Hand-over after the visit to a contract cleaning firm that looks after hotels, clinics and shopping arcades.

They can no longer staff the night and off-peak shifts. They want an autonomous floor cleaning robot that sweeps, scrubs and dries hard floors in one pass while the public walks past. Expect 2,000 a year, at a middle price.

**Cleaning**
- Scrubbed path of at least 350 mm, with dirt taken from the foot of the wall on one side. Small litter must be picked up too.
- 10 litres of clean water on board, and 5 hours of scrubbing on one charge.
- Staff empty dirty water and litter by hand, without tools.

**Getting about**
- 1 m/s in transit.
- Ramps of 1 in 12. It must stay put on one with the power off.
- Door sills up to 10 mm. Running into a 20 mm step at a crawl must bend nothing.
- The sites have stairs. It must not drive off an edge.
- If it dies in a corridor, one person must be able to wheel it away.

**Size**
- At most 700 mm long, 560 mm wide and 780 mm high.
- At most 70 kg without water, because two people lift it into a van.

**People**
- It must stop when it touches something, and it needs an emergency stop on top.
- Feet and trolleys will lean on its sides: 100 N low down must do no harm.

**Dock**
- The customer's docks stay. Each has two sprung contacts, 36 mm apart and 200 mm above the floor.

**Environment**
- Indoors, on wet floors, with mild detergent and splashes at every fill.

**The maker**
- A sheet metal and plastics firm. It stocks sheet from 1.9 to 6.35 mm and has no welding bay. A small crew assembles by hand.

---

Sizes are in mm: x to the rear, y to the right, z up from the floor.

## What the brief asks in numbers

I budget 63 kg dry, so 73 kg with water. Two drive wheels stand at the rear and a caster in front. Until the robot is weighed, I allow up to 45% of the weight on the caster (320 N) and 60% on the drive wheels (430 N), and four times these for knocks.

- Ramp: 73 × 9.81 / 12 = 60 N, or 4.2 N m at wheels of 70 radius.
- Energy: 266 W while scrubbing × 5 h = 1,330 Wh.
- Water: 10 l over 5 h is 33 ml/min, so the pump doses in pulses.

## A wide path in a short body

The caster's swing ends at x −166 and the tyres begin at x 51. That leaves about 215 of length for scrubbing.

| Choice | Alternative | Why it loses |
|---|---|---|
| Two opposed rollers, 76 × 400 | One 350 disc | Even with the 84 left to the length limit, there is room for only 300 |
| | Two 200 discs | They fit, but throw no litter into a tray |
| Hub motors | Gearmotors inboard | About 49 is free between wheel bracket and lift links, or 78 at the width limit; a 150 W motor is 104 long before its gearbox |
| Deck on two parallel yokes | One arm | When the arm turns 8°, rollers 80 apart differ by 80 × sin 8° = 11 in height |
| Lift-out dirty tank | Fixed tank with drain hose | Needs a floor drain on every site |

The battery lies on the chassis with both tanks above it. Tanks are handled daily and the battery rarely. The price is water over a battery, so the clean tank stands in a sealed drip tray with a 20 hose that ends under the chassis. The 50 Ah that fit under the tanks fall short of 5 h, so a second, sealed pack of 12 Ah stands on the shelf behind the recovery tank.

## Keeping rollers and lip on the floor

The yokes are 100 long and the rod pulls 40 from their pivot. A 12 stroke therefore lifts the deck 30. Each rod has a 14 slot, so the actuators only lift. In work the deck rests by its own weight, about 45 N, and follows the floor some 14 up and 18 down.

The floor tool hangs on a similar arm with two links. A spring of about 1.3 N/mm, compressed from 98 to 76, gives 29 N at mid-arm. The tool swings 10° and rolls 3° each way. Its lip is 408 wide, 4 beyond the rollers at each end.

## What each axis needs and gets

| Axis | Needs | Has |
|---|---|---|
| Drive wheels | 4.2 N m on the ramp, plus scrubbing drag | 2 × 6 N m rated, 2 × 14 peak |
| Parking brakes | 4.2 N m | 2 × 5 N m, on without power |
| Rollers | About 70 of the 266 W while scrubbing | 1.7 N m at 750 rpm = 133 W, from a 150 W motor through 4:1 gears |
| Deck lift | 45 × 100 / 40 = 113 N | 400 N; the screw holds itself |
| Side brush | Drag to be measured | 0.5 N m, or 6 N at the tips |

The tyre's load falls between the two hub bearings. At four times static load, the axle's hollow M16 root sees 860 N × 55 / 236 mm³ = 200 MPa. Annealed 303 can yield at 190, so the axle needs cold-drawn bar of a stated higher yield, or a thicker root. The S355 wheel bracket, 58 × 6.35, sees 860 × 58 / 390 = 128 MPa.

## Pieces and how they are made

At 2,000 a year moulds pay for the skin. The frame stays in stock sheet, folded and screwed, with no welds.

| Pieces | Material | Process | What it asks of the shape |
|---|---|---|---|
| Shells, visor, rear band, ring, lid, bumper | PC-ABS | Moulded | Draft; shut-off edges lean |
| Skirts, slot liner | ABS | Moulded, drilled | Stepped seam leans 3° |
| Chassis, yokes, arm, hanger, stays | S235, 3.04 and 4.76 | Laser, brake | Pivot holes reamed in line |
| Wheel and caster brackets | S355 | Laser, brake | Wider bends |
| Tower, bulkhead, shelf | DC01, 2.28 | Laser, brake, zinc | Press-in nuts |
| Roller hood | 6063-T6 | Extruded | Water gallery and screw ports in one section |
| Wheel drum, cover | A380 | Die-cast, turned | Stock on bearing seats |
| Gear case, cover, idler plate | PBT-GF30 | Moulded | Bearing seats milled in case and plate |
| Gears | PBT-GF30, acetal | Moulded | Unlike materials in each mesh |
| Axles, spindles | Stainless 303 | Turned | Shoulders locate bearings |
| Clean tank | HDPE | Rotationally moulded | Openings cut afterwards |
| Recovery tank, trays | PP | Moulded | One draw |
| Tool body; sole | PA6-GF30; 5052 | Moulded; laser | Lip clamped between them |
| Lip, tyres | Natural rubber | Pressed | Lip parted in its flange, off the wiping edge; tyre parted in mid-tread |
| Seals; cloth | Foam; felt | Die-cut | Flat |

Bought in: motors, brakes, actuators, fan, pump, batteries, drivers, computer, screen, sensors, bearings and caster.

## Edges, people and a dead robot

Two cliff sensors look at the floor 102 ahead of the caster. Stopping there from 0.5 m/s takes 0.5² / (2 × 0.102) = 1.2 m/s². A sensor in the visor sees 500 ahead, and more than 0.5 m/s is allowed only while it sees floor. Four more watch the front corners and the rear.

The bumper moves 5. It trips after 2 and meets rubber buffers after about 3. Stopping from 0.1 m/s in the last 3 takes 1.7 m/s².

The stop button opens the motor contactor and the brakes fall in. A key position feeds both brakes from a reserve output of either pack, so one person can wheel the robot away when it is flat or a pack has failed.

## Leads and hoses

Leads run outside the side frames and drop through the chassis, with slack at the lifting deck and tool. Three looped leads join the head to the tower. A 32 suction hose bends between tool and shelf.

## Building and opening it

Wheels, deck, tool and head are built on the bench. The running gear goes under the chassis, then tower, batteries, tanks, shells and head are built up on top. Both packs are charged full before they are first joined. Skirts come last.

The recovery tank lifts out through the lid. The litter tray slides out behind the left skirt, which pulls off by hand. Reaching the battery means taking out both tanks, the drip tray and the hatch. The second pack has two screws. Once the recovery tank is out, it is lifted 35, over the two air spigots on the shelf, and comes forward and out.

## Check against the brief

- **Path, 350:** met, 400. The brush tips reach y 259 and the body y 257, so a wall's foot is swept only from within 2 of it: missed at any working gap. The tufts must grow by that gap, and the cliff sensor behind the brush must move back out of their way.
- **Litter and drying:** to be tested. In turns tighter than 4.3 m the front roller's outer end runs outside the lip, and only the cloth wipes there. The tool's pivot lies 84 behind the axle and the lip 65 behind the pivot. At 4.3 m, with the tool trailing, both ends run on one circle: √(4,500² + 199²) and √(4,300² + 84² − 65²) + 204 are both about 4,504. Water left there could make someone slip, so the controller stops the water and lifts the deck 400 ahead of any turn tighter than 5 m, as the lip runs 350 behind the front roller. Those patches get a straight pass.
- **10 l of water:** not shown. Drawn, the tank holds about 10.1 l, of which some 0.6 stays in it, but a wall moulded 0.5 thicker takes off 0.15, so it must grow a little. The recovery tank stops work at about 8.7 l, so it can fill first, after 4.4 h at 33 ml/min. For 5 h without emptying or filling, the dose must fall to 29 or both tanks grow.
- **5 h:** met on the 266 W budget, which is still to be measured. The main pack alone gives 25.6 V × 50 Ah / 266 W = 4.8 h, and only 7 is free above it. With the second pack it is 25.6 × 62 / 266 = 6.0 h, for about 2.9 kg. That leaves 5 h until the packs fade to 84%.
- **1 m/s:** met, 165 rpm gives 1.2 m/s.
- **Ramp, and holding on it:** met on torque, 12 and 10 N m against 4.2. The tyres need a grip of 60 / 394 = 0.15, more when nose down, which is to be tested wet.
- **10 sill:** to be tested. From standstill the caster asks for 0.88 × 320 = 282 N. The motors can give 400 N, but wet tyres may not grip, so it needs a run-up. If that fails, the caster needs a larger wheel.
- **20 step:** to be tested, once the caster's stem and bracket are worked out for the motors' 400 N and the blow.
- **Stairs:** to be tested. The 1.2 m/s² leaves out the response: each 0.05 s takes 25 of the 102, so the speed must be set from the measured time.
- **Wheeling away:** met by the key. With one pack, its failure would leave the brakes on, so the second pack has a reserve output of its own. 2 × 11 W for 15 minutes is 5.5 Wh, and each pack's low-charge cut-off is set to keep back at least that. Deck and lip, if left down, press with only 45 + 28 = 73 N, so one person can drag them.
- **Size:** met, 616 × 502 × 690; about 652 long with the tool fully swung and 504 wide over the brush.
- **70 kg dry:** met on the 63 kg budget; to be weighed.
- **Stop on touch:** missed in part. Only the bumper round the front feels contact, and it stops the robot within its travel only from about 0.1 m/s. Above that, and at the sides and rear, the robot depends on lidar, cameras and sonars. Contact strips along the sides and rear must trip the same stop, and the bumper's travel and the speed near people must be set together from the measured force of a blow, at some cost in width, length and time. The place of the rear strip is to be worked out too, as the swinging floor tool stands out farthest there. The model that follows has none of this yet, and it holds up release.
- **Emergency stop:** met, on the top panel.
- **100 N on the side:** about 120 MPa at the fold of the skirt's steel stay, half of yield; the skirt away from it is to be tested.
- **Emptying without tools:** met.
- **Dock:** spacing and height met, contacts 36 apart at z 200, each 18 across. The floor tool stands out 41 behind their faces, so the reach of the customer's docks is to be tested. If they reach less, the dock plate must move back.
- **Splashes and detergent:** to be tested.
- **Price:** not costed.

design.py (build123d, millimetres) builds the pieces and their assembly, and ends with product, the parts list, where each made piece names the folder of its shop programs. Its other words: bodies: what moves as one, the first standing still; joins: how the copies of a body hold; joints: a tree, each at 0 in the pose drawn; stops: copies that meet at the end of a range; loops: pins that close a linkage; couples: gears, screws, belts and cables; rolls: how it runs on the floor; springs: their two ends; cables: drawn only; order: each copy with the way it comes from, and how far; show: about six seconds of the product at work; along: threaded on before the wire is fixed; carries: the load of its use; yearly: how many are made in a year; spec: the ratings, loads, sizes and flows of such a product; aside: pushed off its place meanwhile; drives: what moves each axis; tools: tool points with their payload. Part 1 of 5:

FILE: design.py
"""Commercial floor cleaning robot. x points to the rear, y to the robot's right, z up from the floor."""

import math
from functools import cache

from build123d import *


# ---------------------------------------------------------------- sizes of the skin
# A plan is: front corner (x, y, radius), rear corner (x, y, radius), and the radii of front, side and rear.
BASE = ((-180, 137, 103), (152, 132, 105), (700, 2700, 780))
BUMPER_TOP = ((-175, 136, 95), (150, 130, 102), (740, 2700, 780))
SHELL_LOW = ((-172, 129, 110), (143, 133, 102), (880, 2700, 780))
SHELL_HIGH = ((-155, 125, 94), (141, 107, 93), (850, 2600, 800))
RIM = ((-110, 123, 73), (99, 120, 73), (1500, 3500, 500))
PANEL = ((-108, 121, 67), (93, 120, 66), (2000, 5000, 2000))
BRUSH_X, BRUSH_Y = -232, 176                       # side brush, and the lobe over it
LOBE_R, LOBE_TOP_R, LOBE_BLEND = 79, 70, 70
BASE_Z, CREASE_Z, SKIRT_CREASE_Z, BUMPER_Z, SLOT_Z = 33, 158, 146, 193, 231
SHELL_Z, BAND_Z, RING_CREASE_Z, TOP_Z = 163, 607, 618, 664.5
RAKE = 2                                           # the waist line and the top rise to the rear
WALL, SHELL_WALL, RING_WALL = 3, 3.8, 3.4
BASE_DRAFT, DRAFT, SEAM = 0.75, 1, 0.8
SHUT_OFF = 3.5                                     # lean of the edges along which a mould's halves shut on each other
COVE, THIN_COVE, RIB_COVE = 1.5, 1.2, 0.7          # inside corners of mouldings: half the wall, a quarter at ribs
# Height of the visor's lower edge and of the bevel under it, by distance round the body from the front.
VISOR_EDGE = [(0, 435), (145, 437), (180, 492), (222, 524), (262, 540), (322, 548), (560, 570), (640, 574), (830, 575)]
BEVEL_EDGE = [(0, 397), (160, 399), (200, 460), (240, 496), (280, 511), (330, 518), (560, 542), (640, 546), (830, 547)]
BEVEL, VISOR_INSET = 3.5, 4.5
SIDE_SEAM = ((153, 140), (137, 640))               # x, z at both ends
SLOT_END = ((-88, 150), (-95, SLOT_Z))
SLOT_BACK = ((-160, 40), (-87, 245))               # x, y of the slot's rear wall
SKIRT_FOOT = [(-162, BASE_Z), (-40, 34), (60, 41), (112, 62), (148, 106), (190, 128), (290, 134)]
SKIRT_STEP = [(-88, 175), (-91.5, 110), (-153, 110), (-158.2, 104)]  # the upright runs of the stepped seam lean 3 degrees
BUMPER_STEP = [(-168.3, 20), (-163.7, 106), (-158, 111.5), (-97, 111.5), (-94.5, CREASE_Z + 0.5), (-97.6, 200)]
SKIRT_END = [(0.1, 130), (1, SKIRT_CREASE_Z + 0.5), (1.4, 190)]  # y, z of the edges at which the skirts meet
BUMPER_TRAVEL = 5
NOSE_X, NOSE_LEAN, NOSE_Z, NOSE_TOP, NOSE_LOW_W, NOSE_TOP_W = -286, 10, 163, 197, 128, 160
DEPTH_Z, DEPTH_W, DEPTH_H = 177, 76, 18            # window of the depth camera
CAMERA_Z, CAMERA_W, CAMERA_H = 583, 150, 34        # window in the visor
CAMERA_TILT = 15                                   # its face looks down
SONAR_Y, SONAR_Z, SONAR_D, SONAR_PITCH, SONAR_PLATE = 122, 581, 15, 22, (52, 28)
SPOT_Z, SPOT_D, SPOT_TILT = 447, 10, 45            # range sensor low in the visor: it sees the floor 500 ahead of the caster
REAR_CAMERA_Z, REAR_CAMERA_D = 591, 15             # reads the dock's marker, and watches the way back
LASER_X, LASER_Z, LASER_W, LASER_H = -116, 587, 7, 22
LASER_PLAY = 0.3                                   # of a line laser in its moulded slit; silicone fills it
GRILLE_X, GRILLE_Z, GRILLE_PITCH, GRILLE_D = -176, 561, 6.5, 3.3
RECEIVER_Y, RECEIVER_Z, RECEIVER_D = 195, 220, 12
SCREEN_X, SCREEN_L, SCREEN_W, SCREEN_GLASS = -3, 174, 308, 1.5
SCREEN_MODULE = (160, 278)                         # an 11.6 inch panel under the cover glass
GRIP_X, GRIP_L, GRIP_W, GRIP_DEPTH = 116, 27, 112, 14
STOP_X, STOP_HOLE = -143, 22.4                     # IEC 60947-5-1 mounting hole
LAMP_X, LAMP_Y, LAMP_D = -97, 161, 5
LID_GAP, LID_EDGE, LEDGE = 1.1, 1.4, 13
TOP = Plane(Location((0, 0, TOP_Z), (0, -RAKE, 0)))
WAIST = Plane(Location((0, 0, SHELL_Z), (0, -RAKE, 0)))
SIDES = (-1, 1)                                    # left, right

# ---------------------------------------------------------------- sizes of the frame
THIN, SHEET, PLATE, THICK, STOUT = 1.9, 2.28, 3.04, 4.76, 6.35  # stock sheet; bent at a radius of its thickness, but for the wheel and caster brackets
FLOOR_Z = 179
CHASSIS_Z = FLOOR_Z - THICK
CHASSIS_FRONT, CHASSIS_REAR, CHASSIS_Y, CHASSIS_R = -252, 239.5, 225, 86  # its rear corners back the rear shell
FRAME_Y, FRAME_FRONT, FRAME_LEG, FRAME_REAR, FRAME_EDGE_Z, FRAME_Z = 170, -166, -98, 180, 612, 645
FOOT_SCREWS, FOOT_Y = ((-80, 185), (30, 185), (150, 185)), 196
SHELF_Z, SHELF_FRONT, SHELF_REAR, SHELF_NOTCH, SHELF_SCREWS = 346, 60, 180, (74, 126), ((88, 329), (160, 329))  # SHELF_NOTCH: the battery's lugs pass it
HATCH_Z, HATCH_FRONT, HATCH_W, HATCH_SCREW, HATCH_TAB = SHELF_Z + THIN, -162, 328, (90, 158), (-149, 70)  # the hatch over the battery, and the bulkhead's tabs under it
HOSE_WINDOW = (-130, 286, 18, 46)                  # x, z, length, height
BULKHEAD_X, BULKHEAD_LOW, BULKHEAD_HIGH, BULKHEAD_SCREWS = -170, 246, 575, ((-153, 270), (-153, 420), (-153, 520))
SPLASH_W, SPLASH_Z = 160, 615                      # the bulkhead stands above the clean tank in front of its filler
STRAP_X, STRAP_SCREW_Z, RAIL_SCREWS = -38, 622, ((168, 553), (168, 537))
SHELL_TABS = ((-70, 186, 546.5), (100, 184, 562.5))  # x, y, underside of each tab of the front shell
REAR_TAB = (200, 60, 570.7)
RING_SCREWS_X, RING_SCREW_Y = (-108, 45), 181
VISOR_TABS, BAND_TAB = ((-232, 62), (-72, 203.5), (75, 195)), (221, 62)
MAGNETS, MAGNET_D, MAGNET_H = ((-68, 205), (92, 205), (220, 96)), 12, 3
SKIRT_PEGS, PEG_D = ((-49, 203), (111, 203)), 9
STAY_X, STAY_Y, STAY_LOCK, STAY_SCREWS, SKIRT_RIB_X = 69.5, 239.5, (229, 57), ((51, 165), (51, 204)), 67.3  # a stay backs each skirt's lower edge; lock: y, z
CATCH_D, CATCH_BALL, CATCH_HOLE = 8, 6.5, 5        # the sprung ball of a catch sits 1.2 deep in the hole of the skirt's rib
GUIDES, GUIDE_D, GUIDE_PLAY, GLIDE_T = ((-238, 115), (-122, 203)), 9, 0.4, 1.5  # pegs of the bumper, between acetal washers: a push at its foot locks them only above a friction of 0.41
GUIDE_SLOTS, GUIDE_SPARE = (9.6, 10.4), 3          # the rear ones let it yaw when a corner is struck; all are so much too long that no blow reaches a peg
SPRING_Y, SPRING_SEAT_X, SPRING_D, SPRING_FITTED, SPRING_FREE, SPRING_WIRE = 84, -238, 11, 26, 33, 0.9
FLAG_X, FLAG_Y, SWITCH_X, SWITCH_EAR = -194, 60, -187, 13  # a flag cuts its beam after 2 of the 5 mm
DEPTH_SCREW = (-269, 50)
LIDAR_X, LIDAR_D, LIDAR_SCREWS = -203, 60, ((18, 18), (18, -18), (-18, 18), (-18, -18))
FLOOR_SENSORS, SENSOR_EAR = ((198, -140), (198, 140), (-186, -120)), 14  # two cliff sensors 77 behind the axle, and the carpet sensor
CORNER_SENSORS = ((-170, -220), (-150, 220))       # cliff sensors 21 outboard of the tyres and 271 or more ahead of them; the right one looks down behind the side brush
CLIFF_X, CLIFF_Z, CLIFF_TILT = -226, 132, 32       # the front ones look out under the bumper, at the floor 102 ahead of the caster
BUFFER_X, BUFFER_Z, BUFFER_H, BUFFER_T = -291, 135, 30, 10  # the bumper meets them after 3 of its 5 mm
CORNER_BUFFERS, LOW_BUFFER_Z = ((-273.3, -160), (-298.5, 150)), 70  # x, y of their faces, behind the left corner and the lobe
BUFFER_FLANGE, BUFFER_SCREWS = (77, 145), ((85, -19), (136, -19))  # from a corner buffer's face
LINER_FOOT = (-141, 30)
DOCK_X, DOCK_W, DOCK_LAP, DOCK_HIGH, DOCK_FOOT = 254.8, 150, 7, 218, (228, 58)
CONTACT_Y, SOCKET_Y, CONTACT_Z = 18, 54, 200
CONTACT = [(8, 4), (9, 3), (9, 0), (2.3, 0), (2.3, -2), (3, -2.7), (3, -11.3), (2.3, -12)]  # half section, with a stud of M6
DOCK_HOLES = ((CONTACT_Y, 6.2), (SOCKET_Y, 22.5))
HINGE_X, HINGE_Y, HINGE_Z, LID_OPEN = -203, 95, 637, 100
HINGE_SCREWS_X, HINGE_FLANGE, LID_BOSS, NECK_R, NECK_W = (-75, 69), 12, 17.5, 46, 10
HINGE_SHAFT, HINGE_L, HINGE_SEAT_Z, HINGE_BOSSES = 6, 18, 634, ((-193, 108), (-181, 108))  # torque hinges
LID_RIM, LID_RIB, LID_RIB_X = 17.5, 15, -89
LID_COVE = 0.5                                     # at the ribs' roots: small, so that the gloss face does not sink
HINGE_LEG = -87.2                                  # sets where the open lid stops
CAMERA_BACK, CAMERA_SCREW_Y = -218, 45
SENSOR_HUB, SENSOR_HUB_FOOT = (52, 24, 18), 2      # width, height, depth; it shares the camera's screws
SPEAKER_X, SPEAKER_Z, SPEAKER_EAR = -138, 565, 25
INSERT_L, GLUE_PLAY, GROMMET_D, NUT_HOLE = 8, 0.1, 14, 5.5  # NUT_HOLE: for an M4 press-in nut
PILOT, BOSS_D = 2.8, 7                             # for the 3.5 screws that cut their own thread
DROP, WATER_DROP, ROLLER_DROP, LIDAR_PLUG_X = (-138, -4, 32, 28), (-134, -47), (-134, 73), -192  # ways through the chassis
SMALL_GROMMET_D, EXHAUST, EXHAUST_D = 8, (88, 50), 35
WINDOWS = ((-3, 288, 32, 64), (70, 285, 22, 54))   # ways through the bulkhead: y, z, width, height

# ---------------------------------------------------------------- sizes of the running gear
AXLE_X, WHEEL_R, WHEEL_Y = 121, 70, 146            # the tyres clear the floor tool at full swing and roll; WHEEL_Y: the hub's inner end
BRAKE_L, BRAKE_D, BRAKE_SCREW, ARMATURE_PCD = 22, 76, 22, 48  # between hub and bracket
GAP_SHIM = 0.3                                     # chosen from 0.1 to 0.5 to set the brake's air gap of 0.2
AXLE_SHOULDER = GAP_SHIM - BRAKE_L
BRACKET_Y, BRACKET_W, BRACKET_BEND = WHEEL_Y - BRAKE_L, 58, 14.5  # the bracket's outer face, width and inner radius; the deck's shoulder screw passes in front of it
WHEEL_SCREWS = [(AXLE_X + side * 16, y) for y in (144, 160) for side in SIDES]
WHEEL_DROP, BRAKE_DROP = (AXLE_X, 79), (AXLE_X - 40, 133)  # ways of the leads through the chassis
AXLE_THREAD, AXLE_PITCH, AXLE_FLATS, AXLE_STUB, STATOR_SEAT = 16, 1.5, 14, 19, 24
AXLE_BORE, AXLE_EXIT, EXIT_D, EXIT_ANGLE = 9, 10, 8.2, 45  # way of the motor's cable
EXIT_FACE, EXIT_FACE_D = 12, 9.525                 # a spot face of 3/8 inch, so far up the slanted hole, starts its drill
HUB_BEARINGS, HUB_BEARING_D, SEAL_D = ((20, 6, 7), (15, 39, 9)), 32, 28  # 6804 and 6002: bore, z, width
END_PLAY = 0.08                                    # at the cover's shoulder: the 6002 bottoms in the drum, so the play can only open the brake's gap
HUB_SEAT_D, JOURNAL_TIGHT, PLASTIC_TIGHT = HUB_BEARING_D - 0.012, 0.005, 0.08  # M7 seats; k5 journals; what is pressed into plastic
DRUM_BORE, DRUM_D, DRUM_FLANGE, DRUM_FACE, DRUM_END, DRUM_PCD, TYRE_Z = 110, 117, 128, 7, 52, 121.5, 13
CASTER_X, CASTER_Z, CASTER_TRAIL, CASTER_R, CASTER_STEM, CASTER_LEG = -228, 102, 22, 40, 20, 50
CASTER_SCREWS = [(CASTER_X + side * 11, 67) for side in SIDES]
CASTER_BEND = 7                                    # inner radius of its bracket
BRUSH_MOTOR_Z, BRUSH_MOTOR_PCD, BRUSH_SCREWS = 55, 31, ((-186, 166), (-186, 186))
HUB_LOW, HUB_HIGH, TUFTS, TUFT_D, TUFT_FOOT, TUFT_DIP, TUFT_ROOT = 22, 46, 10, 6, 8, 28, (18, 35.6)

# ---------------------------------------------------------------- sizes of the brush deck
DECK_X, DECK_Y, HOOD_Z, HOOD_WALL = -38, 208, 83, 2.5  # u runs to the rear from DECK_X
HOOD_FRONT, HOOD_SHOULDER, HOOD_REAR, HOOD_LOW, RAIL_Z, APRON_Z = -130, 60, 82, 18, 77.4, 45
HOOD_PORTS, GALLERY_Z, BARB_Y = ((-100, 77), (76, 62), (81, 18)), 86.5, -85
JETS_Y, JET_D = range(-161, 162, 46), 0.7          # the pump doses in pulses of 0.5 l/min, which leave all eight at 2.7 m/s
ROLLER_U, ROLLER_R, ROLLER_L, HEX = 40, 38, 400, 12.7
MODULE, PINION_TEETH, IDLER_TEETH, ROLLER_TEETH, GEAR_Z, GEAR_W, BACKLASH = 1, 12, 52, 48, 10, 8, 0.16
IDLER_U = MODULE * IDLER_TEETH / 2
IDLER_Z = ROLLER_R + math.sqrt((MODULE * (IDLER_TEETH + ROLLER_TEETH) / 2) ** 2 - (ROLLER_U - IDLER_U) ** 2)
MOTOR_ANGLE, MOTOR_SPAN, MOTOR_PCD = 57, MODULE * (IDLER_TEETH + PINION_TEETH) / 2, 32
MOTOR_U, MOTOR_Z = IDLER_U + MOTOR_SPAN * math.cos(math.radians(MOTOR_ANGLE)), IDLER_Z + MOTOR_SPAN * math.sin(math.radians(MOTOR_ANGLE))
CASE_RIM, COVER_SCREWS = 19.5, ((0, 33), (5, 117), (-53, 68), (56, 69))
COVER_Z, COVER_T, CASE_GASKET_T = CASE_RIM + 2, 2.5, 3  # the cover stops on its bosses with the gasket squeezed by a third
ROLLER_BEARING_D, ROLLER_BEARING_W, SPINDLE_D, SPINDLE_FLAT, SPINDLE_HEX_L = 22, 7, 8, 3.1, 20  # 608
IDLER_BUSH_D = 10
TRAY = ((18, -118.9, -81.7, DECK_Y - 1.7), (62, -119.7, -80.7, DECK_Y - 0.8))  # z, front, rear, half width
TRAY_PULL, TRAY_PLAY, TRAY_BARB, TRAY_SKID = 18, 0.4, 1.6, 16  # it stands out through the idler plate, for a finger to pull it by; its front edge rides over sills
TRAY_HOOK = [(-119.7, 62), (-117.7, 62), (-118, RAIL_Z + 2.3), (-125.3, RAIL_Z + 2.3), (-125.4, 74), (-123.3, 74), (-123.2, RAIL_Z), (-120, RAIL_Z)]
DECK_SCREWS = ((-16, 38), (12, 38))

# ---------------------------------------------------------------- sizes of the lifts
HANGER_Y, HANGER_SCREWS = 62, ((118, 36), (142, 36))
YOKE_X, YOKE_Z, YOKE_PITCH, YOKE_L, YOKE_DIP, YOKE_EYE, YOKE_WEB = 124, 115.6, 30, 100, 9, 40, -17
DECK_PIN = (YOKE_X - YOKE_L * math.cos(math.radians(YOKE_DIP)), YOKE_Z - YOKE_L * math.sin(math.radians(YOKE_DIP)))
DECK_EYE = (YOKE_X - YOKE_EYE * math.cos(math.radians(YOKE_DIP)), YOKE_Z - YOKE_EYE * math.sin(math.radians(YOKE_DIP)))
ARM_X, ARM_Z = 145, DECK_EYE[1]                    # the floor tool's arm; two links under it keep the tool level
ARM_EYE, CARRIER_X = (ARM_X + YOKE_EYE, ARM_Z), ARM_X + YOKE_L
SWING_X, SWING, SWING_STOP_R, ROLL = 205, 10, 30, 3  # ROLL: each end of the lip follows the floor 10 up and down
SWING_BALL_D, SWING_BALL_W, SWING_SEAT_D = 12, 4.7, 16  # ball and plate leave end play on their pin
CIRCLIP_D, CIRCLIP_T, CIRCLIP_Z = 15.2, 1, PLATE + 0.15  # DIN 471 groove on the swing bearing, just over the coated carrier
LINK_FINGER = (65, -33, 5)                         # x, z and radius of its tip
PIN_D, PIN_HOLE, BUSH_D, LINK_GAP = 8, 8.1, 10, 1.5
LINK_Y = HANGER_Y + LINK_GAP + PLATE               # outer face of the yokes and the arm
ACTUATOR_Y, ACTUATOR_L, EYE_W, POST_Y, POST_SCREWS = 81.5, 135, 29, 96.5, ((-10, 114), (10, 114))
# The actuators only lift: each pin lies in a slot of its rod. Drawn with rollers and lip just on the floor and the pins at the slots' lower ends.
# In work a rod runs down by SLACK to its limit switch; deck (by its weight, 45 N) and tool (with its spring, 28 N) then follow the floor 14 up and 18 down.
STROKE, SLACK, ROD_SLOT, SLEEVE_D = 20, 8, 14, 10
LIFT = STROKE - SLACK                              # to the upper limit switch: deck and lip rise 30
TOOL_SPRING = (ARM_X + YOKE_L / 2, 30, ARM_Z + YOKE_WEB + PLATE)  # its foot, on the arm's web
TOOL_SPRING_D, TOOL_SPRING_WIRE, TOOL_SPRING_FREE = 40, 2.5, 98  # 2.6 mean diameters long: too stout to buckle, even on rocking ends
TOOL_SPRING_FITTED, SPRING_CUP_H, SPRING_CUP_T = CHASSIS_Z - PLATE - TOOL_SPRING[2], 12, 2.5
PIVOT_GRIP, SHOULDER_L, SHOULDER_HOLE = 8, 30, 6.1

# ---------------------------------------------------------------- sizes of the floor tool
TOOL_X, TOOL_L, TOOL_W, TOOL_R, TOOL_Z, TOOL_CHAMFER = 259.5, 65, 426, 18, 52, 7
SCOOP_X, SCOOP_Y, SCOOP_DEPTH, SCOOP_SLOPE = 266, 196, 4.5, 40  # a step in the top at each end's front corner
CARRIER_Z = TOOL_Z + PLATE + LINK_GAP
CLOTH_X, CLOTH_L, CLOTH_W, CLOTH_T, CLOTH_WING = 258, 90, 436, 6, 50  # its wings wrap the ends of the lip
LIP_SET, LIP_TRAIL = 2, 6                          # the wiping edge stands out under the cloth, and trails; in work 8 N bend it up until the cloth bears
SOLE_Z = LIP_SET + CLOTH_T + THIN
LIP_X, LIP_L, LIP_W, LIP_T, PORT_BORE, PORT_TOP = 255, 26, 408, 2, 26, 72  # wider than the rollers
SPIGOT_D, SPIGOT_L, HOSE_D = 32, 24, 34             # for the cuffs of a 32 mm vacuum hose
SOLE_HOLE = 4.8                                    # ISO 273 coarse for M4: the moulding's length scatters
KNOB, SOLE_SCREWS = (278, 70), [(TOOL_X + side * 26, y) for side in SIDES for y in (37, 111, 185)]  # a row on each side of the lip

# ---------------------------------------------------------------- sizes of water, air and electrics
BATTERY_X, BATTERY_L, BATTERY_W, BATTERY_H, BATTERY_SCREWS = -25.5, 165, 320, 160, ((-116, 124), (65, 142))
CLEAN_X, CLEAN_L, CLEAN_W, CLEAN_TOP, CLEAN_WALL, FILLER, FILLER_D, OUTLET = -91.5, 140, 325, 606, 3.5, (-96, -40), 70, (-128, -110)
DIRTY_X, DIRTY_L, DIRTY_W, DIRTY_R, DIRTY_RIM, DIRTY_TOP, SEAL_T = 60.5, 165, 326, 42, 5, 622, 3
SPRUE_X = 84                                       # the recovery tank's sprue lies behind the hatch, 2 clear of the shelf
PIPE_X, PIPE_Y, PIPE_BORE, PIPE_TOP, PORT_PCD = 105, 60, 34, 608, 64
BELL_D, BELL_H, PORT_H = 46, 14, 34                # the pipes' mouths find the spigots from 8 aside; turned round, the tank stands 29 high and the lid won't shut
PORT_SEAL_D, FOAM_T, STANDOFF = 56, 4.5, 8         # FOAM_T is squeezed to SEAL_T
DRIP_L, DRIP_H, DRIP_T, DRAIN, DRAIN_D = 145.8, 14, 2, (-121, 101), 20  # the tray under the clean tank, and the hose that empties it
TRAY_SEAL_T = 5                                    # the drip tray squeezes it by a third
CLEAN_Z, OUTLET_L = HATCH_Z + DRIP_T + SEAL_T, 14
STRAINER, STRAINER_D, STRAINER_H, STRAINER_EAR, STRAINER_PORT = (186, -96), 40, 24, 28, 10  # its bowl hangs under the chassis, behind the left wheel
BAFFLE_TOP, HANDLE_SPAN, HANDLE_Z, WELL, TANK_LID_T, TANK_LID_SKIRT = 520, 100, 17, (84, 66, 20), 2.8, 22  # WELL: for the fingers
LATCH_SCREWS, LATCH_T = ((-14, -24), (14, -24)), 1  # from the middle of the lid's end
CAGE_Y, CAGE_L, SEAT_D, BALL_D = 44, 72, 26, 32    # the ball meets its seat with the water at z 591
LEVELS = ((-93, 372), (50, 570))                   # x, z of the level switches: clean tank empty; recovery tank full, with the ball still 20 from its seat
LEVEL_D, LEVEL_L = 18, 8
PAD_Y, PAD_Z, PAD_T = 75, 470, 6
BATTERY_PLUG, VOLTS = (69, 298), 25.6
SECOND_BATTERY = (163, 0, 36, 270, 150, 0)         # on the shelf, behind the recovery tank: x, y, length, width, height, sockets
COMPUTER, WHEEL_DRIVER, BRUSH_DRIVER = (-85, 510, 120, 95, 38, 6), (-85, 390, 120, 85, 32, 6), (120, 288, 70, 50, 26, 3)  # y, z, width, height, depth, sockets
CONTROLLER, POWER_BOARD, BOARD_T, BOARD_EDGE = (72, 510, 150, 100), (78, 390, 130, 112), 1.6, 5
CONTACTOR, PUMP, VALVE = (39, 288, 32, 34, 36, 2), (-115, 272, 90, 38, 44, 0), (-40, 270, 26, 34, 42, 0)
LOW_LEADS = ("pump", "valve", "carpet", "side brush", "left cliff", "right cliff", "left bumper", "right bumper")
CONTROLLER_SOCKETS = {  # y, z
    **{name: (4, 475 + 10 * k) for k, name in enumerate(LOW_LEADS)},
    **{name: (y, 467) for name, y in (("safety", 17), ("left receiver", 30), ("computer", 42), ("wheel driver", 54), ("supply", 74), ("brush driver", 98), ("fan", 113), ("right receiver", 128))},
    **{name: (y, 553) for name, y in (("clean level", 18), ("left rear cliff", 30), ("left corner", 42), ("right corner", 54), ("range", 66), ("charge", 104), ("right rear cliff", 129))},
    **{name: (140, z) for name, z in (("deck lift", 486), ("tool lift", 508), ("recovery level", 538))}}
POWER_SOCKETS = {
    "contactor": (45, 359), "battery": (69, 359), "brush driver": (120, 359), "wheel driver": (24, 402), "fan": (134, 376), "dock": (134, 392), "socket": (134, 408),
    "coil": (20, 372), "safety": (28, 423), "computer": (44, 423), "stop": (60, 423), "controller": (78, 423), "key": (104, 423), "interlock": (65, 436), "second pack": (120, 440),
    **{name: (y, 342) for name, y in (("left brake", 30), ("right brake", 40), ("brake feed", 64), ("mode", 77), ("pack", 93), ("charge", 111))}}


# ---------------------------------------------------------------- features
def slope(degrees):
    return math.tan(math.radians(degrees))


def polar(r, degrees):
    return r * math.cos(math.radians(degrees)), r * math.sin(math.radians(degrees))


def mirrored(points):
    """Each point on the left and on the right."""
    return [(p[0], side * p[1], *p[2:]) for p in points for side in SIDES]


def pin(at, way, d, length, draft=0):
    """A round solid from a point along a direction, narrowing by its draft."""
    plane = Plane(origin=at, z_dir=way)
    return Solid.make_cone(d / 2, d / 2 - length * slope(draft), length, plane) if draft else Solid.make_cylinder(d / 2, length, plane)


def post(x, y, z0, z1, d, draft=0):
    return pin((x, y, z0), (0, 0, z1 - z0), d, abs(z1 - z0), draft)


def rounded(x, y, z, length, width, r):
    face = Face.make_rect(length, width)
    return Pos(x, y, z) * (face.fillet_2d(r, face.vertices()) if r else face).outer_wire()


def pad(x, y, z0, z1, length, width, r=0, draft=0):
    """A block from z0 to z1 with round corners, narrowing by its draft."""
    rim = lambda z, less: rounded(x, y, z, length - 2 * less, width - 2 * less, r and max(r - less, 0.2))
    if not draft:
        return Solid.extrude(Face(rim(z0, 0)), (0, 0, z1 - z0))
    return Solid.make_loft([rim(z0, 0), rim(z1, abs(z1 - z0) * slope(draft))], ruled=True)


def figure(points):
    """A flat face through (u, v) or (u, v, corner radius)."""
    face = Face(Wire.make_polygon([(p[0], p[1], 0) for p in points]))
    for p in points:
        if len(p) > 2 and p[2]:
            face = face.fillet_2d(p[2], [face.vertices().sort_by_distance((p[0], p[1], 0))[0]])
    return face


def prism(points, axis, start, end):
    """A figure drawn square to an axis (X: y, z; Y: x, z; Z: x, y) and extruded along it."""
    plane, way = {"X": (Plane.YZ, Vector(1, 0, 0)), "Y": (Plane.XZ, Vector(0, 1, 0)), "Z": (Plane.XY, Vector(0, 0, 1))}[axis]
    return Solid.extrude(Pos(way * start) * (plane * (points if isinstance(points, Face) else figure(points))), way * (end - start))


def turned(*points):
    """A half section (r, z), revolved about z."""
    return Solid.revolve(Plane.XZ * figure(points), 360, Axis.Z)


def bent(points, t, axis, start, end, radius=0):
    """Sheet of thickness t, folded square at each inner point; it lies to the left of the line."""
    ways = [(Vector(*b) - Vector(*a)).normalized() for a, b in zip(points, points[1:])]
    near, far, r = [], [], radius or t
    for p, before, after in zip(points, ways[:1] + ways, ways + ways[-1:]):
        turn, across = round(before.cross(after).Z), (before + after if before != after else after) * t
        near.append((*p, {0: 0, 1: r + t, -1: r}[turn]))
        far.append((p[0] - across.Y, p[1] + across.X, {0: 0, 1: r, -1: r + t}[turn]))
    return prism(near + far[::-1], axis, start, end)


def hull(circles, less=0):
    """The face round circles (u, v, radius) that are given anticlockwise."""
    rounds = [(Vector(u, v), r - less) for u, v, r in circles]
    angles = [math.degrees(math.atan2((q - p).Y, (q - p).X) - math.acos((rp - rq) / (q - p).length)) for (p, rp), (q, rq) in zip(rounds, rounds[1:] + rounds)]
    curves = [Edge.make_three_point_arc(*(p + Vector(*polar(r, first + (last - first) % 360 * k / 2)) for k in range(3))) for (p, r), first, last in zip(rounds, angles[-1:] + angles, angles)]
    return Face(Wire([edge for a, b in zip(curves, curves[1:] + curves) for edge in (a, Edge.make_line(a @ 1, b @ 0))]))


def toothed(teeth):
    """The face of an involute spur gear of 20 degrees, with a tooth on +x."""
    pitch = MODULE * teeth / 2
    base, root, tip = pitch * math.cos(math.radians(20)), pitch - 1.25 * MODULE, pitch + MODULE
    involute = lambda r: math.tan(a := math.acos(min(base / r, 1))) - a
    half = lambda r: math.degrees((math.pi * MODULE - BACKLASH) / (4 * pitch) + involute(pitch) - involute(r))
    start, edges = max(base, root), []
    for k in range(teeth):
        spot = lambda r, side, k=k: Vector(*polar(r, 360 * k / teeth + side * half(r)))
        flank = lambda side: Edge.make_three_point_arc(*(spot(r, side) for r in (start, (start + tip) / 2, tip)))
        edges += [flank(-1), Edge.make_line(spot(tip, -1), spot(tip, 1)), flank(1), Edge.make_line(spot(root, 1), spot(root, -1, k + 1))]
        edges += [Edge.make_line(spot(root, side), spot(start, side)) for side in SIDES if start > root]
    return Face(Wire(edges))


def hexagon(flats, z0, z1):
    return prism([polar(flats / math.sqrt(3), 60 * k) for k in range(6)], "Z", z0, z1)


def circle_of(count, d, first=0):
    return [polar(d / 2, first + 360 * k / count) for k in range(count)]


def corners(width, height):
    return [(u * width / 2, v * height / 2) for u in SIDES for v in SIDES]


def bores(points, axis, d, start=-700, end=700):
    """Holes along an axis, at points that are given as for a prism."""
    place = {"X": lambda u, v: (start, u, v), "Y": lambda u, v: (u, start, v), "Z": lambda u, v: (u, v, start)}[axis]
    cut(*(pin(place(*p[:2]), getattr(Axis, axis).direction, d, end - start) for p in points))


def cut(*solids):
    add(list(solids), mode=Mode.SUBTRACT)


def keep(solid):
    add(solid, mode=Mode.INTERSECT)


def level_edges(shape, *heights, plane=Plane.XY):
    return [edge for edge in shape.edges() if any(all(abs(plane.to_local_coords(edge @ t).Z - z) < 0.01 for t in (0.5, 0, 0.8)) for z in heights)]


def inside_corners(shape, edges):
    """Those of the edges at which two faces meet in a sharp hollow corner."""
    sides = {edge: [] for edge in edges}
    for face in shape.faces():
        for edge in (edge for edge in face.edges() if edge in sides):
            sides[edge].append((face.normal_at(edge @ 0.5), edge % 0.5))
    return [edge for edge, ((normal, way), *others) in sides.items() if any(normal.cross(other).dot(way) < -0.2 for other, _ in others)]


def roots(shape, *heights, plane=Plane.XY):
    """The inside corners where walls, ribs and bosses rise from the flat faces at these heights."""
    return inside_corners(shape, level_edges(shape, *heights, plane=plane))


def eased(solid, radius, *heights, plane=Plane.XY):
    """A solid with all its edges at these heights rounded."""
    return solid.fillet(radius, level_edges(solid, *heights, plane=plane))


def screw_boss(x, y, root, tip, depth=12):
    """A drafted boss with a cored pilot hole at its tip."""
    way = math.copysign(1, tip - root)
    return post(x, y, tip, root, BOSS_D, -0.6) - post(x, y, tip, tip - way * depth, PILOT, 0.6)


def insert_boss(x, y, root, tip, size):
    """A drafted boss, cored in steps to its root, with a seat for a heat-set insert."""
    seat, step = (tip + math.copysign(depth, root - tip) for depth in (INSERT_L, 2.2 * INSERT_L))
    cores = post(x, y, tip, seat, size + 1, 0.3), post(x, y, seat, step, size + 0.7, 0.55), post(x, y, step, root, size + 0.2, 0.55)
    return pad(x, y, tip, root, 2 * size + 0.4, 2 * size + 0.4, size - 0.5, -0.55).cut(*cores)


# ---------------------------------------------------------------- outlines of the skin
def bridge(a, b, radius, hand=1):
    """The circle of that radius that touches the circles a and b; a negative radius is hollow."""
    (p, rp), (q, rq) = a, b
    span, u, v = (q - p).length, radius - rp, radius - rq
    along, way = (u * u - v * v + span * span) / (2 * span), (q - p).normalized()
    return p + way * along + Vector(-way.Y, way.X) * hand * math.sqrt(u * u - along * along), radius


@cache
def arcs(plan, lobe=0):
    """Centre, radius, first angle and sweep of each arc of a plan, from the front round by the left."""
    (fx, fy, fr), (rx, ry, rr), (front, side, rear) = plan
    a, b, c, d = (Vector(fx, -fy), fr), (Vector(rx, -ry), rr), (Vector(rx, ry), rr), (Vector(fx, fy), fr)
    ring = [bridge(d, a, front), a, bridge(a, b, side), b, bridge(b, c, rear), c, bridge(c, d, side), d]
    if lobe:
        swell = (Vector(BRUSH_X, BRUSH_Y), lobe)
        ring[7:] = [bridge(ring[6], swell, -LOBE_BLEND, -1), swell, bridge(swell, ring[0], -LOBE_BLEND, -1)]
    normals = [(q - p) / (rp - rq) for (p, rp), (q, rq) in zip(ring[-1:] + ring, ring)]
    angles = [math.degrees(math.atan2(n.Y, n.X)) for n in normals]
    return [(centre, r, first, (last - first + 180) % 360 - 180) for (centre, r), first, last in zip(ring, angles, angles[1:] + angles)]


def on_arc(arc, share, inset=0):
    centre, r, first, sweep = arc
    return centre + Vector(*polar(r - inset, first + sweep * share))


def outline(plan, z, inset=0, lobe=0, plane=Plane.XY):
    return plane * Wire([Edge.make_three_point_arc(*(on_arc(arc, share, inset) + Vector(0, 0, z) for share in (0, 0.5, 1))) for arc in arcs(plan, lobe)])


def skin(*wires):
    return Solid.make_loft(wires, ruled=True)


def along(table, s):
    """A height from a table, with its corners eased over 24 mm."""
    def straight(s):
        s = min(max(s, table[0][0]), table[-1][0])
        return next(z0 + (z1 - z0) * (s - s0) / (s1 - s0) for (s0, z0), (s1, z1) in zip(table, table[1:]) if s <= s1)
    return sum(straight(s + k) * (13 - abs(k)) for k in range(-12, 13)) / 169


def on_shell(index, share, z, inset=0):
    low, high = (on_arc(arcs(plan)[index], share, inset) for plan in (SHELL_LOW, SHELL_HIGH))
    return low + (high - low) * ((z - SHELL_Z) / (BAND_Z - SHELL_Z)) + Vector(0, 0, z)


def girth(height, inset=0, rise=0):
    """A line round the leaning body, level or at the heights of a table."""
    stations, run = [], 0
    for index, start, end, count in ((0, 0.5, 1, 8), (1, 0, 1, 12), (2, 0, 1, 10), (3, 0, 1, 7), (4, 0, 0.5, 3)):
        arc = arcs(SHELL_HIGH)[index]
        length = arc[1] * math.radians(arc[3]) * (end - start)
        stations += [(index, start + (end - start) * k / count, run + length * k / count) for k in range(count)]
        run += length
    stations.append((4, 0.5, run))
    left = [on_shell(index, share, (along(height, s) if isinstance(height, list) else height) + rise, inset) for index, share, s in stations]
    right = [Vector(p.X, -p.Y, p.Z) for p in left[::-1]]
    steps, out = [s for *_, s in stations], Vector(0, 1, 0)
    return Wire([Edge.make_spline(left, [-out, out], parameters=steps, scale=False), Edge.make_spline(right, [out, -out], parameters=[run - s for s in steps[::-1]], scale=False)])


def on_visor(y, z):
    """The plane that touches the visor's front at y and z, facing out."""
    centre, r, first, sweep = arcs(SHELL_HIGH)[0]
    share = (180 - math.degrees(math.asin(y / r)) - first) / sweep
    at, beside, above = (on_shell(0, share + a, z + b, VISOR_INSET) for a, b in ((0, 0), (0.001, 0), (0, 1)))
    return Plane(origin=at, x_dir=beside - at, z_dir=(beside - at).cross(above - at))


@cache
def shell_body():
    return skin(girth(140), girth(BEVEL_EDGE), girth(VISOR_EDGE, BEVEL), girth(VISOR_EDGE, 52), girth(600, 57))


@cache
def shell_room(wall=SHELL_WALL):
    return skin(girth(100, wall), girth(BEVEL_EDGE, wall), girth(VISOR_EDGE, BEVEL + 0.5 + wall, 5), girth(690, BEVEL + 2 + wall))


@cache
def visor_body():
    return skin(girth(420, VISOR_INSET), girth(BAND_Z, VISOR_INSET))


@cache
def visor_room(plinth=10):
    return skin(girth(380, -plinth - 2), girth(VISOR_EDGE, -plinth, SEAM), girth(VISOR_EDGE, VISOR_INSET + WALL, SEAM), girth(BAND_Z - WALL, VISOR_INSET + WALL))


def seam_side(side, gap=SEAM / 2):
    """All that lies in front of (-1) or behind (1) the side seam."""
    (x0, z0), (x1, z1) = SIDE_SEAM
    return prism([(x0 + side * gap + 3.2, z0 - 100), (side * 450, z0 - 100), (side * 450, z1 + 100), (x1 + side * gap - 3.2, z1 + 100)], "Y", -400, 400)


def under_shell():
    """All that lies under the lower edge of the blue shells."""
    waist = lambda x: (x, SHELL_Z + SEAM / 2 + x * slope(RAKE))
    return prism([(-450, 20), (-450, SLOT_Z), (*SLOT_END[1], 3), waist(SLOT_END[0][0] - 1), waist(450), (450, 20)], "Y", -400, 400)


def before_slot_wall(z, shift):
    """The plan of all that lies in front of the lidar slot's rear wall, which leans forward by its draft."""
    (x0, y0), (x1, y1) = SLOT_BACK
    dx = shift - (z - BUMPER_Z) * slope(DRAFT)
    far = x1 + (x1 - x0) * (300 - y1) / (y1 - y0)
    return Wire.make_polygon([(x + dx, y, z) for x, y in ((-400, -300), (far, -300), (x0, -y0), (x0, y0), (far, 300), (-400, 300))])


def on_slot_wall(y, z):
    (x0, y0), (x1, y1) = SLOT_BACK
    lean = (x1 - x0) / (y1 - y0)
    return Plane(origin=(x0 + lean * (abs(y) - y0) - (z - BUMPER_Z) * slope(DRAFT), y, z), z_dir=(-1, math.copysign(lean, y), -slope(DRAFT)))


def on_rear_band(z):
    at, above = (on_shell(4, 0.5, z + more, VISOR_INSET) for more in (0, 1))
    return Plane(origin=at, z_dir=Vector(0, 1, 0).cross(above - at))


def base_wall(z, inset=0, lobe=0):
    return outline(BASE, z, inset - (CREASE_Z - z) * slope(BASE_DRAFT), lobe)


def nose_block(grow, top, back):
    """The trapezoid recess in the bumper's nose, from far in front to a leaning face."""
    low = NOSE_Z - grow
    half = lambda z: (NOSE_LOW_W + (NOSE_TOP_W - NOSE_LOW_W) * (z - NOSE_Z) / (NOSE_TOP - NOSE_Z)) / 2 + grow
    face = lambda z: NOSE_X + back + (z - NOSE_Z) * slope(NOSE_LEAN)
    return skin(*(Wire.make_polygon([(-340, -half(z), z), (face(z), -half(z), z), (face(z), half(z), z), (-340, half(z), z)]) for z in (low, top)))


def bumper_room(wall=WALL):
    room = skin(base_wall(10, wall, LOBE_R), base_wall(CREASE_Z - 0.5, wall, LOBE_R), outline(BUMPER_TOP, BUMPER_Z - wall, wall - 0.8, LOBE_TOP_R))
    return eased(room, COVE, BUMPER_Z - wall) - nose_block(wall, NOSE_TOP + 5, wall)


def skirt_room(wall=WALL):
    roof = -SEAM / 2 - wall
    return eased(skin(base_wall(10, wall), base_wall(SKIRT_CREASE_Z - 0.5, wall), outline(SHELL_LOW, roof, wall - 0.3, plane=WAIST)), COVE, roof, plane=WAIST)


def skirt_foot():
    """All that lies under a skirt's lower edge."""
    edge = Edge.make_spline([(x, z, 0) for x, z in SKIRT_FOOT])
    (x0, z0), (x1, z1) = SKIRT_FOOT[0], SKIRT_FOOT[-1]
    return prism(Face(Wire([edge, *Wire.make_polygon([(x1, z1), (450, z1), (450, -40), (-450, -40), (-450, z0), (x0, z0)], close=False).edges()])), "Y", -400, 400)


def behind_step():
    """All that lies behind a skirt's stepped front edge."""
    return prism([(SKIRT_FOOT[0][0] - 1.8, 0), (300, 0), (300, 190), (SKIRT_STEP[0][0] + 0.8, 190), *SKIRT_STEP[1:]], "Y", -300, 300)


def ring_room(wall=RING_WALL):
    crease = RING_CREASE_Z - 0.3 * wall
    room = skin(outline(SHELL_HIGH, BAND_Z - 20, 1.7 + wall), outline(SHELL_HIGH, crease, 2.8 + wall), outline(RIM, -wall, 0.45 * wall, plane=TOP))
    return eased(eased(room, COVE, -wall, plane=TOP), COVE, crease)


def tab(x, y, z0, z1, reach, width=16, draft=0):
    """A tongue from a wall to a screw at x, y; it reaches the wall along x or y."""
    dx, dy = reach
    return pad(x + dx / 2, y + dy / 2, z0, z1, abs(dx) + width, abs(dy) + width, 5, draft)


def shell_tabs(rear):
    return [(x, y, z, (40, 0) if rear else (0, math.copysign(40, y))) for x, y, z in mirrored([REAR_TAB] if rear else SHELL_TABS)]


def visor_tabs(rear):
    return [(x, y, (math.copysign(30, x), 0) if abs(x) > 200 else (0, math.copysign(30, y))) for x, y in mirrored([BAND_TAB] if rear else VISOR_TABS)]


def camera_window(grow=0):
    return Plane.YZ * pad(0, CAMERA_Z, -225, -330, CAMERA_W + 2 * grow, CAMERA_H + 2 * grow, 6 + grow, -DRAFT * 0.5)


def depth_window():
    return Plane.YZ * pad(0, DEPTH_Z, -276, -330, DEPTH_W, DEPTH_H, DEPTH_H / 2 - 1, -DRAFT)


def side_openings(side):
    """The speaker's holes and the line laser's slit in one side of the visor."""
    holes = [(GRILLE_X + (i - (2 - row % 2) / 2) * GRILLE_PITCH, GRILLE_Z + (row - 2) * GRILLE_PITCH) for row in range(6) for i in range(3 - row % 2)]
    slit = prism(Pos(LASER_X, LASER_Z) * figure([(u * LASER_W / 2, v * LASER_H / 2, 2) for u, v in ((-1, -1), (1, -1), (1, 1), (-1, 1))]), "Y", side * 200, side * 240)
    return [slit, *(pin((x, side * 195, z), (0, side, 0), GRILLE_D, 45, -0.5) for x, z in holes)]


def hinge_screws():
    """Where the two like hinge arms are screwed to the lid."""
    return [(x, y + HINGE_FLANGE) for y in (HINGE_Y, -HINGE_Y - PLATE) for x in HINGE_SCREWS_X]


def lid_ears(low, less=0):
    """At the front and rear edge of the screen's opening."""
    return [pad(x + math.copysign(2.25, x), y, 0.5 - WALL, low, 22 - 2 * less, 19.5 - 2 * less, 2.5, SHUT_OFF) for x, y in hinge_screws()]


def dock_notch(grow):
    half, low = DOCK_W / 2 + grow, 150
    foot = half + (DOCK_HIGH - low) * slope(SHUT_OFF)
    return prism([(-foot, low), (foot, low), (half, DOCK_HIGH + grow, 6), (-half, DOCK_HIGH + grow, 6)], "X", 215, 300)


# ---------------------------------------------------------------- the skin
def shell(rear):
    """A blue shell: a leaning wall with a bevel under the visor, and tabs at its upper edge."""
    tabs = shell_tabs(rear)
    with BuildPart() as part:
        add(shell_body())
        keep(seam_side(1 if rear else -1))
        cut(under_shell())
        cut(shell_room().cut(*(tab(x, y, z, z + 12, reach, draft=-SHUT_OFF) for x, y, z, reach in tabs)))  # tabs
        cut(*(post(x, y, z + WALL, z + 12, 10, -2) for x, y, z, _ in tabs))
        cut(*(post(x, y, z - 1, z + 5, 4.5) for x, y, z, _ in tabs))
        if rear:
            cut(dock_notch(0.6))
    return part.part


def make_front_shell():
    return shell(False)


def make_rear_shell():
    return shell(True)


def band(rear, hollow=True):
    """The black band over a shell, with a flange and tabs under the top ring."""
    tabs = visor_tabs(rear)
    with BuildPart() as part:
        add(visor_body())
        keep(seam_side(1 if rear else -1))
        if hollow:
            cut(visor_room())
        mouth = skin(*(outline(SHELL_HIGH, z, VISOR_INSET + 7) for z in (BAND_Z - 6, BAND_Z + 3)))
        cut(mouth.cut(*(tab(x, y, BAND_Z - 8, BAND_Z + 5, reach, 14) for x, y, reach in tabs)))
        cut(*(post(x, y, BAND_Z - 4, BAND_Z + 1, 4.5) for x, y, _ in tabs))
    return part.part

def visor_drillings():
    """Place and size of the holes for the sonars' probes and the low sensor."""
    probes = [on_visor(side * SONAR_Y, SONAR_Z) for side in SIDES]
    return [(Plane(at.from_local_coords((k * SONAR_PITCH / 2, 0, 0)), z_dir=at.z_dir), SONAR_D) for at in probes for k in SIDES] + [(on_visor(0, SPOT_Z), SPOT_D)]


def make_visor():
    with BuildPart() as part:
        add(band(False))
        for opening in (camera_window(), *side_openings(-1), *side_openings(1)):
            cut(opening)
        for at, d in visor_drillings():
            cut(pin(at.offset(2).origin, -at.z_dir, d, 8))
    return part.part


def make_rear_band():
    at = on_rear_band(REAR_CAMERA_Z)
    with BuildPart() as part:
        add(band(True))
        cut(pin(at.offset(2).origin, -at.z_dir, REAR_CAMERA_D, 8))
    return part.part


def make_top_ring():
    body = skin(outline(SHELL_HIGH, BAND_Z + 0.4, 2.4), outline(SHELL_HIGH, RING_CREASE_Z - 2, 2.7), outline(SHELL_HIGH, RING_CREASE_Z + 1.5, 4.6),
                outline(RIM, -1.2, -1.6, plane=TOP), outline(RIM, 0, 1.4, plane=TOP))
    seat = -WALL
    with BuildPart() as room:  # under the ledge that the lid lies on
        add(ring_room())
        cut(skin(outline(PANEL, seat - WALL, -1, plane=TOP), outline(PANEL, -1, -4.5, plane=TOP)))
        fillet(level_edges(room.edges(Select.LAST), -RING_WALL, plane=TOP), COVE)
    with BuildPart() as inside:  # all that hangs under the ring
        add([post(x, y, FRAME_Z, TOP_Z, 13, -DRAFT) for x, y in mirrored([(x, RING_SCREW_Y) for x in RING_SCREWS_X])])
        add([insert_boss(x, y, TOP_Z, BAND_Z, 4) for x, y in mirrored([*VISOR_TABS, BAND_TAB])])
        add([screw_boss(x, y, TOP_Z, HINGE_SEAT_Z, 18) for x, y in mirrored(HINGE_BOSSES)])
    with BuildPart() as part:
        add(body)
        cut(room.part.cut(inside.part))
        cut(eased(skin(outline(PANEL, seat, LID_EDGE - LID_GAP, plane=TOP), outline(PANEL, 1, -LID_GAP, plane=TOP)), COVE, seat, plane=TOP))
        with BuildPart(mode=Mode.SUBTRACT):  # the opening over the tanks, with ears round the screws
            add(skin(outline(PANEL, seat - 8, LEDGE + 0.7, plane=TOP), outline(PANEL, 1, LEDGE, plane=TOP)))
            cut(*(post(x, y, FRAME_Z - 1, TOP_Z + 9, 14.6) for x, y in mirrored([(x, RING_SCREW_Y) for x in RING_SCREWS_X])))
        for x, y in mirrored([(x, RING_SCREW_Y) for x in RING_SCREWS_X]):
            cut(post(x, y, FRAME_Z + 2.5, TOP_Z + 9, 8.6, -0.6), post(x, y, FRAME_Z - 1, FRAME_Z + 3, 4.5))
    return part.part


def lid_ribs():
    """A rim round the sides and the rear, and a rib along each side of the screen: they carry a push on the open lid past the opening."""
    root, lean = 0.5 - WALL, 0.15
    outer = skin(outline(PANEL, root, LID_RIM), outline(PANEL, -LID_RIB, LID_RIM + lean))
    inner = skin(outline(PANEL, root, LID_RIM + 1.8), outline(PANEL, -LID_RIB, LID_RIM + 1.8 - lean))
    with BuildPart() as ribs:
        add(outer)
        cut(inner.cut(*(pad(0, side * (SCREEN_W / 2 - 2.5), root, -LID_RIB, 400, 1.8, 0, 0.65) for side in SIDES)))
        keep(pad(LID_RIB_X + 150, 0, 0, -LID_RIB - 1, 300, 400, 0, 5))
    return ribs.part


def grip_window():
    """The grip has no rear wall: the fingers hook under the panel."""
    return pad(GRIP_X + GRIP_L / 2 + 3.5, 0, -WALL, -GRIP_DEPTH - 5, 8, GRIP_W - 16, 0, -3)


def make_lid():
    """The black top panel, about the middle of its upper face."""
    with BuildPart() as part:
        add(skin(outline(PANEL, -WALL, LID_EDGE), outline(PANEL, 0)))
        add(pad(SCREEN_X, 0, -WALL + 0.5, -SCREEN_GLASS - WALL, SCREEN_L + 6, SCREEN_W + 6, 5, DRAFT))
        add(pad(GRIP_X, 0, -WALL + 0.5, -GRIP_DEPTH - 2.5, GRIP_L + 5, GRIP_W + 5, 6, 3))
        fillet(roots(part.part, -WALL), THIN_COVE)
        add(lid_ears(-LID_BOSS))
        add([lid_ribs(), pad(-102, 0, -WALL + 0.5, -11, 1.8, 270, 0.6, 0.6)])
        fillet(inside_corners(part.part, part.edges()), LID_COVE)
        cut(pad(SCREEN_X, 0, -SCREEN_GLASS, 1, SCREEN_L + 0.6, SCREEN_W + 0.6, 3), pad(SCREEN_X, 0, 0, WALL - LID_BOSS, SCREEN_L - 11.5, SCREEN_W - 11.5, 3, DRAFT))
        bores(hinge_screws(), "Z", 3.4)
        cut(eased(pad(GRIP_X, 0, 0, -GRIP_DEPTH, GRIP_L, GRIP_W, 4, 3), THIN_COVE, -GRIP_DEPTH))
        cut(grip_window())
        cut(post(STOP_X, 0, -4, 1, STOP_HOLE), post(LAMP_X, LAMP_Y, -4, 1, LAMP_D))
    return part.part


def bumper_hangers():
    """Pegs, spring seats, flags and camera bosses under the bumper's top."""
    under, solids = BUMPER_Z - 1, []
    for x, y in mirrored(GUIDES):
        peg = post(x, y, CHASSIS_Z - GUIDE_PLAY, under, GUIDE_D - 0.4, -0.5) + pad(x, y, FLOOR_Z + GLIDE_T, under, 1.8, 18, 0, -0.5)
        solids.append(peg - post(x, y, CHASSIS_Z - 1, under + 1, PILOT, 0.5))
    for side in SIDES:
        x = SPRING_SEAT_X - SPRING_FITTED
        solids += [pad(x - 1.4, side * SPRING_Y, CHASSIS_Z - 6, under, 2.2, SPRING_D + 5, 0, -0.7),
                   *(pad(x + 1, side * SPRING_Y + k * (SPRING_D / 2 + 1.6), CHASSIS_Z - 6, under, 6, 1.8, 0, -0.7) for k in SIDES),
                   pad(FLAG_X, side * FLAG_Y, FLOOR_Z + 3.5, under, 10, 1.8, 0, -0.7),
                   screw_boss(DEPTH_SCREW[0], side * DEPTH_SCREW[1], under, DEPTH_Z + 2, 14)]
    return solids


def make_bumper():
    with BuildPart() as part:
        add(skin(base_wall(BASE_Z, 0, LOBE_R), base_wall(CREASE_Z, 0, LOBE_R), outline(BUMPER_TOP, BUMPER_Z, 0, LOBE_TOP_R)))
        add(prism([(-NOSE_TOP_W / 2, BUMPER_Z - 1), (NOSE_TOP_W / 2, BUMPER_Z - 1), (NOSE_TOP_W / 2 - 8, BUMPER_Z + 1.5), (8 - NOSE_TOP_W / 2, BUMPER_Z + 1.5)], "X", -283, -268))
        cut(nose_block(0, NOSE_TOP + 5, 0))
        cut(bumper_room())
        fillet([edge for edge in roots(part.part, NOSE_Z - WALL, NOSE_Z, BUMPER_Z - WALL) if abs((edge @ 0.5).Y) < 1], THIN_COVE)
        add([hanger & bumper_room(WALL / 2) for hanger in bumper_hangers()])
        feet = part.edges(Select.LAST).filter_by(lambda edge: (edge @ 0.5).X > SPRING_SEAT_X - 10 and (edge @ 0.5).Z > FLOOR_Z + 2 * GLIDE_T)
        fillet(inside_corners(part.part, [edge for edge in part.edges() if edge in feet]), THIN_COVE)
        keep(prism([(-340, 20), *BUMPER_STEP, (-340, BUMPER_STEP[-1][1])], "Y", -300, 300))
        clear = -BUMPER_TRAVEL - 0.8
        cut(pad(0, 0, BUMPER_Z - 12, BUMPER_Z + 1, 400, 464) - skin(before_slot_wall(BUMPER_Z - 13, clear), before_slot_wall(BUMPER_Z + 2, clear - 0.5)))
        cut(pad(LIDAR_X - BUMPER_TRAVEL / 2, 0, BUMPER_Z - 4, BUMPER_Z + 1, LIDAR_D + 3 + BUMPER_TRAVEL, LIDAR_D + 3, LIDAR_D / 2 + 1))
        cut(depth_window())
    return part.part


def slot_room(grow):
    """All that lies under the lidar slot's roof and in front of its rear wall."""
    roof = SLOT_Z + 0.5 + grow
    return eased(skin(before_slot_wall(FLOOR_Z - 5, grow), before_slot_wall(roof, grow)), COVE + grow, roof)


def make_slot_liner(drilled=True):
    """Roof and rear wall of the lidar slot."""
    roof = SLOT_Z + 0.5
    with BuildPart() as part:
        add(slot_room(WALL))
        split(bisect_by=Plane.XY.offset(FLOOR_Z))
        add([pad(x - 7, y, FLOOR_Z, FLOOR_Z + WALL, 28, 16, 3) for x, y in mirrored([LINER_FOOT])])  # feet
        add([pad(x - 9, y + side * 6.5, FLOOR_Z + 1, FLOOR_Z + 16, 19, 2.2, 0.5, 0.6) for x, y in mirrored([LINER_FOOT]) for side in SIDES])  # their gussets
        add([pad(-212, y, roof + 1, roof + 7, 90, 1.8, 0.5, 0.6) for y in (-90, -30, 30, 90)])  # ribs
        fillet(roots(part.part, roof + WALL), RIB_COVE)
        cut(slot_room(0))
        keep(skin(girth(170, SHELL_WALL + 0.6), girth(260, SHELL_WALL + 0.6)))
        cut(*(post(x, y, FLOOR_Z - 1, FLOOR_Z + 5, 4.5) for x, y in mirrored([LINER_FOOT])))
        if drilled:
            cut(*(pin(at.offset(1).origin, -at.z_dir, RECEIVER_D, 6) for at in (on_slot_wall(side * RECEIVER_Y, RECEIVER_Z) for side in SIDES)))
    return part.part


def magnet_cup(x, y):
    return post(x, y, CHASSIS_Z, SHELL_Z - 9, MAGNET_D + 4.4, -DRAFT)


def make_right_skirt(drilled=True):
    tabs = [tab(x + 8 * (x < 200), y, 140, 180, (50, 0) if x > 200 else (0, 50), 22 if x > 200 else 38) for x, y in MAGNETS] + [tab(SKIRT_RIB_X, STAY_LOCK[0] - 6, 140, 180, (0, 50), 12)]
    rib = pad(SKIRT_RIB_X, STAY_LOCK[0] + 11, STAY_LOCK[1] - 9, SHELL_Z + 5, 1.3, 40, 0, -0.52)  # takes the ball of the catch
    with BuildPart() as part:
        add(skin(base_wall(BASE_Z - 5), base_wall(SKIRT_CREASE_Z), outline(SHELL_LOW, -SEAM / 2, plane=WAIST)))
        cut(skirt_room() - rib)
        fillet([edge for edge in inside_corners(part.part, part.edges()) if 0.3 < abs((edge @ 0.5).X - SKIRT_RIB_X) < WALL], RIB_COVE)
        cut(skin(outline(SHELL_LOW, -8, 8.3, plane=WAIST), outline(SHELL_LOW, 2, 7.7, plane=WAIST)).cut(*tabs))
        with BuildPart():  # magnet cups and pegs
            add([magnet_cup(x, y) for x, y in MAGNETS])
            add([post(x, y, FLOOR_Z - 0.5, SHELL_Z - 9, PEG_D, -0.7) for x, y in SKIRT_PEGS])
            cut(WAIST * pad(0, 0, -SEAM / 2 - WALL + 1, -40, 700, 700))
        fillet(roots(part.part, -SEAM / 2, plane=WAIST), THIN_COVE)
        for x, y in MAGNETS:
            cut(post(x, y, CHASSIS_Z - MAGNET_H, CHASSIS_Z + 1, MAGNET_D + 0.1), post(x, y, CHASSIS_Z - MAGNET_H - 2.5, 150, MAGNET_D - 1, -DRAFT))
        cut(*(post(x, y, FLOOR_Z - 3, 150, PEG_D - 4.4, -0.7) for x, y in SKIRT_PEGS))
        keep(behind_step())
        keep(prism([(-6, 20), (300, 20), (300, 190), *SKIRT_END[::-1]], "X", -300, 300))
        cut(skirt_foot())
        if drilled:
            bores([STAY_LOCK], "X", CATCH_HOLE, SKIRT_RIB_X - 3, SKIRT_RIB_X + 3)
    return part.part


def make_left_skirt(drilled=True):
    with BuildPart() as part:
        add(make_right_skirt(drilled))
        mirror(about=Plane.XZ, mode=Mode.REPLACE)
    return part.part


DOCK = Plane(origin=(DOCK_X + WALL, 0, FLOOR_Z), x_dir=(0, 1, 0), z_dir=(1, 0, -slope(DRAFT)))


def dock_panel(start, end, less=0):
    height, half = DOCK_HIGH - FLOOR_Z - less, DOCK_W / 2 + DOCK_LAP - less
    top = half - (height + 1) * slope(SHUT_OFF)
    return DOCK * prism([(-half, -1), (half, -1), (top, height, 5), (-top, height, 5)], "Z", start, end)


def make_dock_plate(drilled=True):
    """The insulator at the rear that carries the dock contacts, the key switch and the charging socket; its ends lap the rear shell and hold it in."""
    half = DOCK_W / 2 + DOCK_LAP
    slant = prism([(DOCK_X - 21, FLOOR_Z), (DOCK_X + 2, FLOOR_Z), (DOCK_X + 2, FLOOR_Z + 26), (DOCK_X - 21, FLOOR_Z + WALL)], "Y", -half, half)
    with BuildPart() as part:
        add(dock_panel(-WALL, 0))
        cut(pad(DOCK_X, 0, FLOOR_Z - 5, FLOOR_Z, 20, 200))
        for side in SIDES:  # feet, each with two gussets
            add(pad(DOCK_X - 17, side * 51, FLOOR_Z, FLOOR_Z + WALL, 38, 46, 1))
            add([pad(DOCK_X - 10, side * y, FLOOR_Z + 1, FLOOR_Z + 28, 24, 2.2, 0.5, 0.6) & slant for y in (31, 71.5)])
        bores(mirrored([DOCK_FOOT]), "Z", 4.5)
        for y, d in DOCK_HOLES if drilled else ():
            cut(*(DOCK * post(side * y, CONTACT_Z - FLOOR_Z, -5, 1, d) for side in SIDES))
    return part.part


def make_dock_contact():
    with BuildPart() as part:
        add(turned((0, CONTACT[0][1]), *CONTACT, (0, CONTACT[-1][1])))
    return part.part
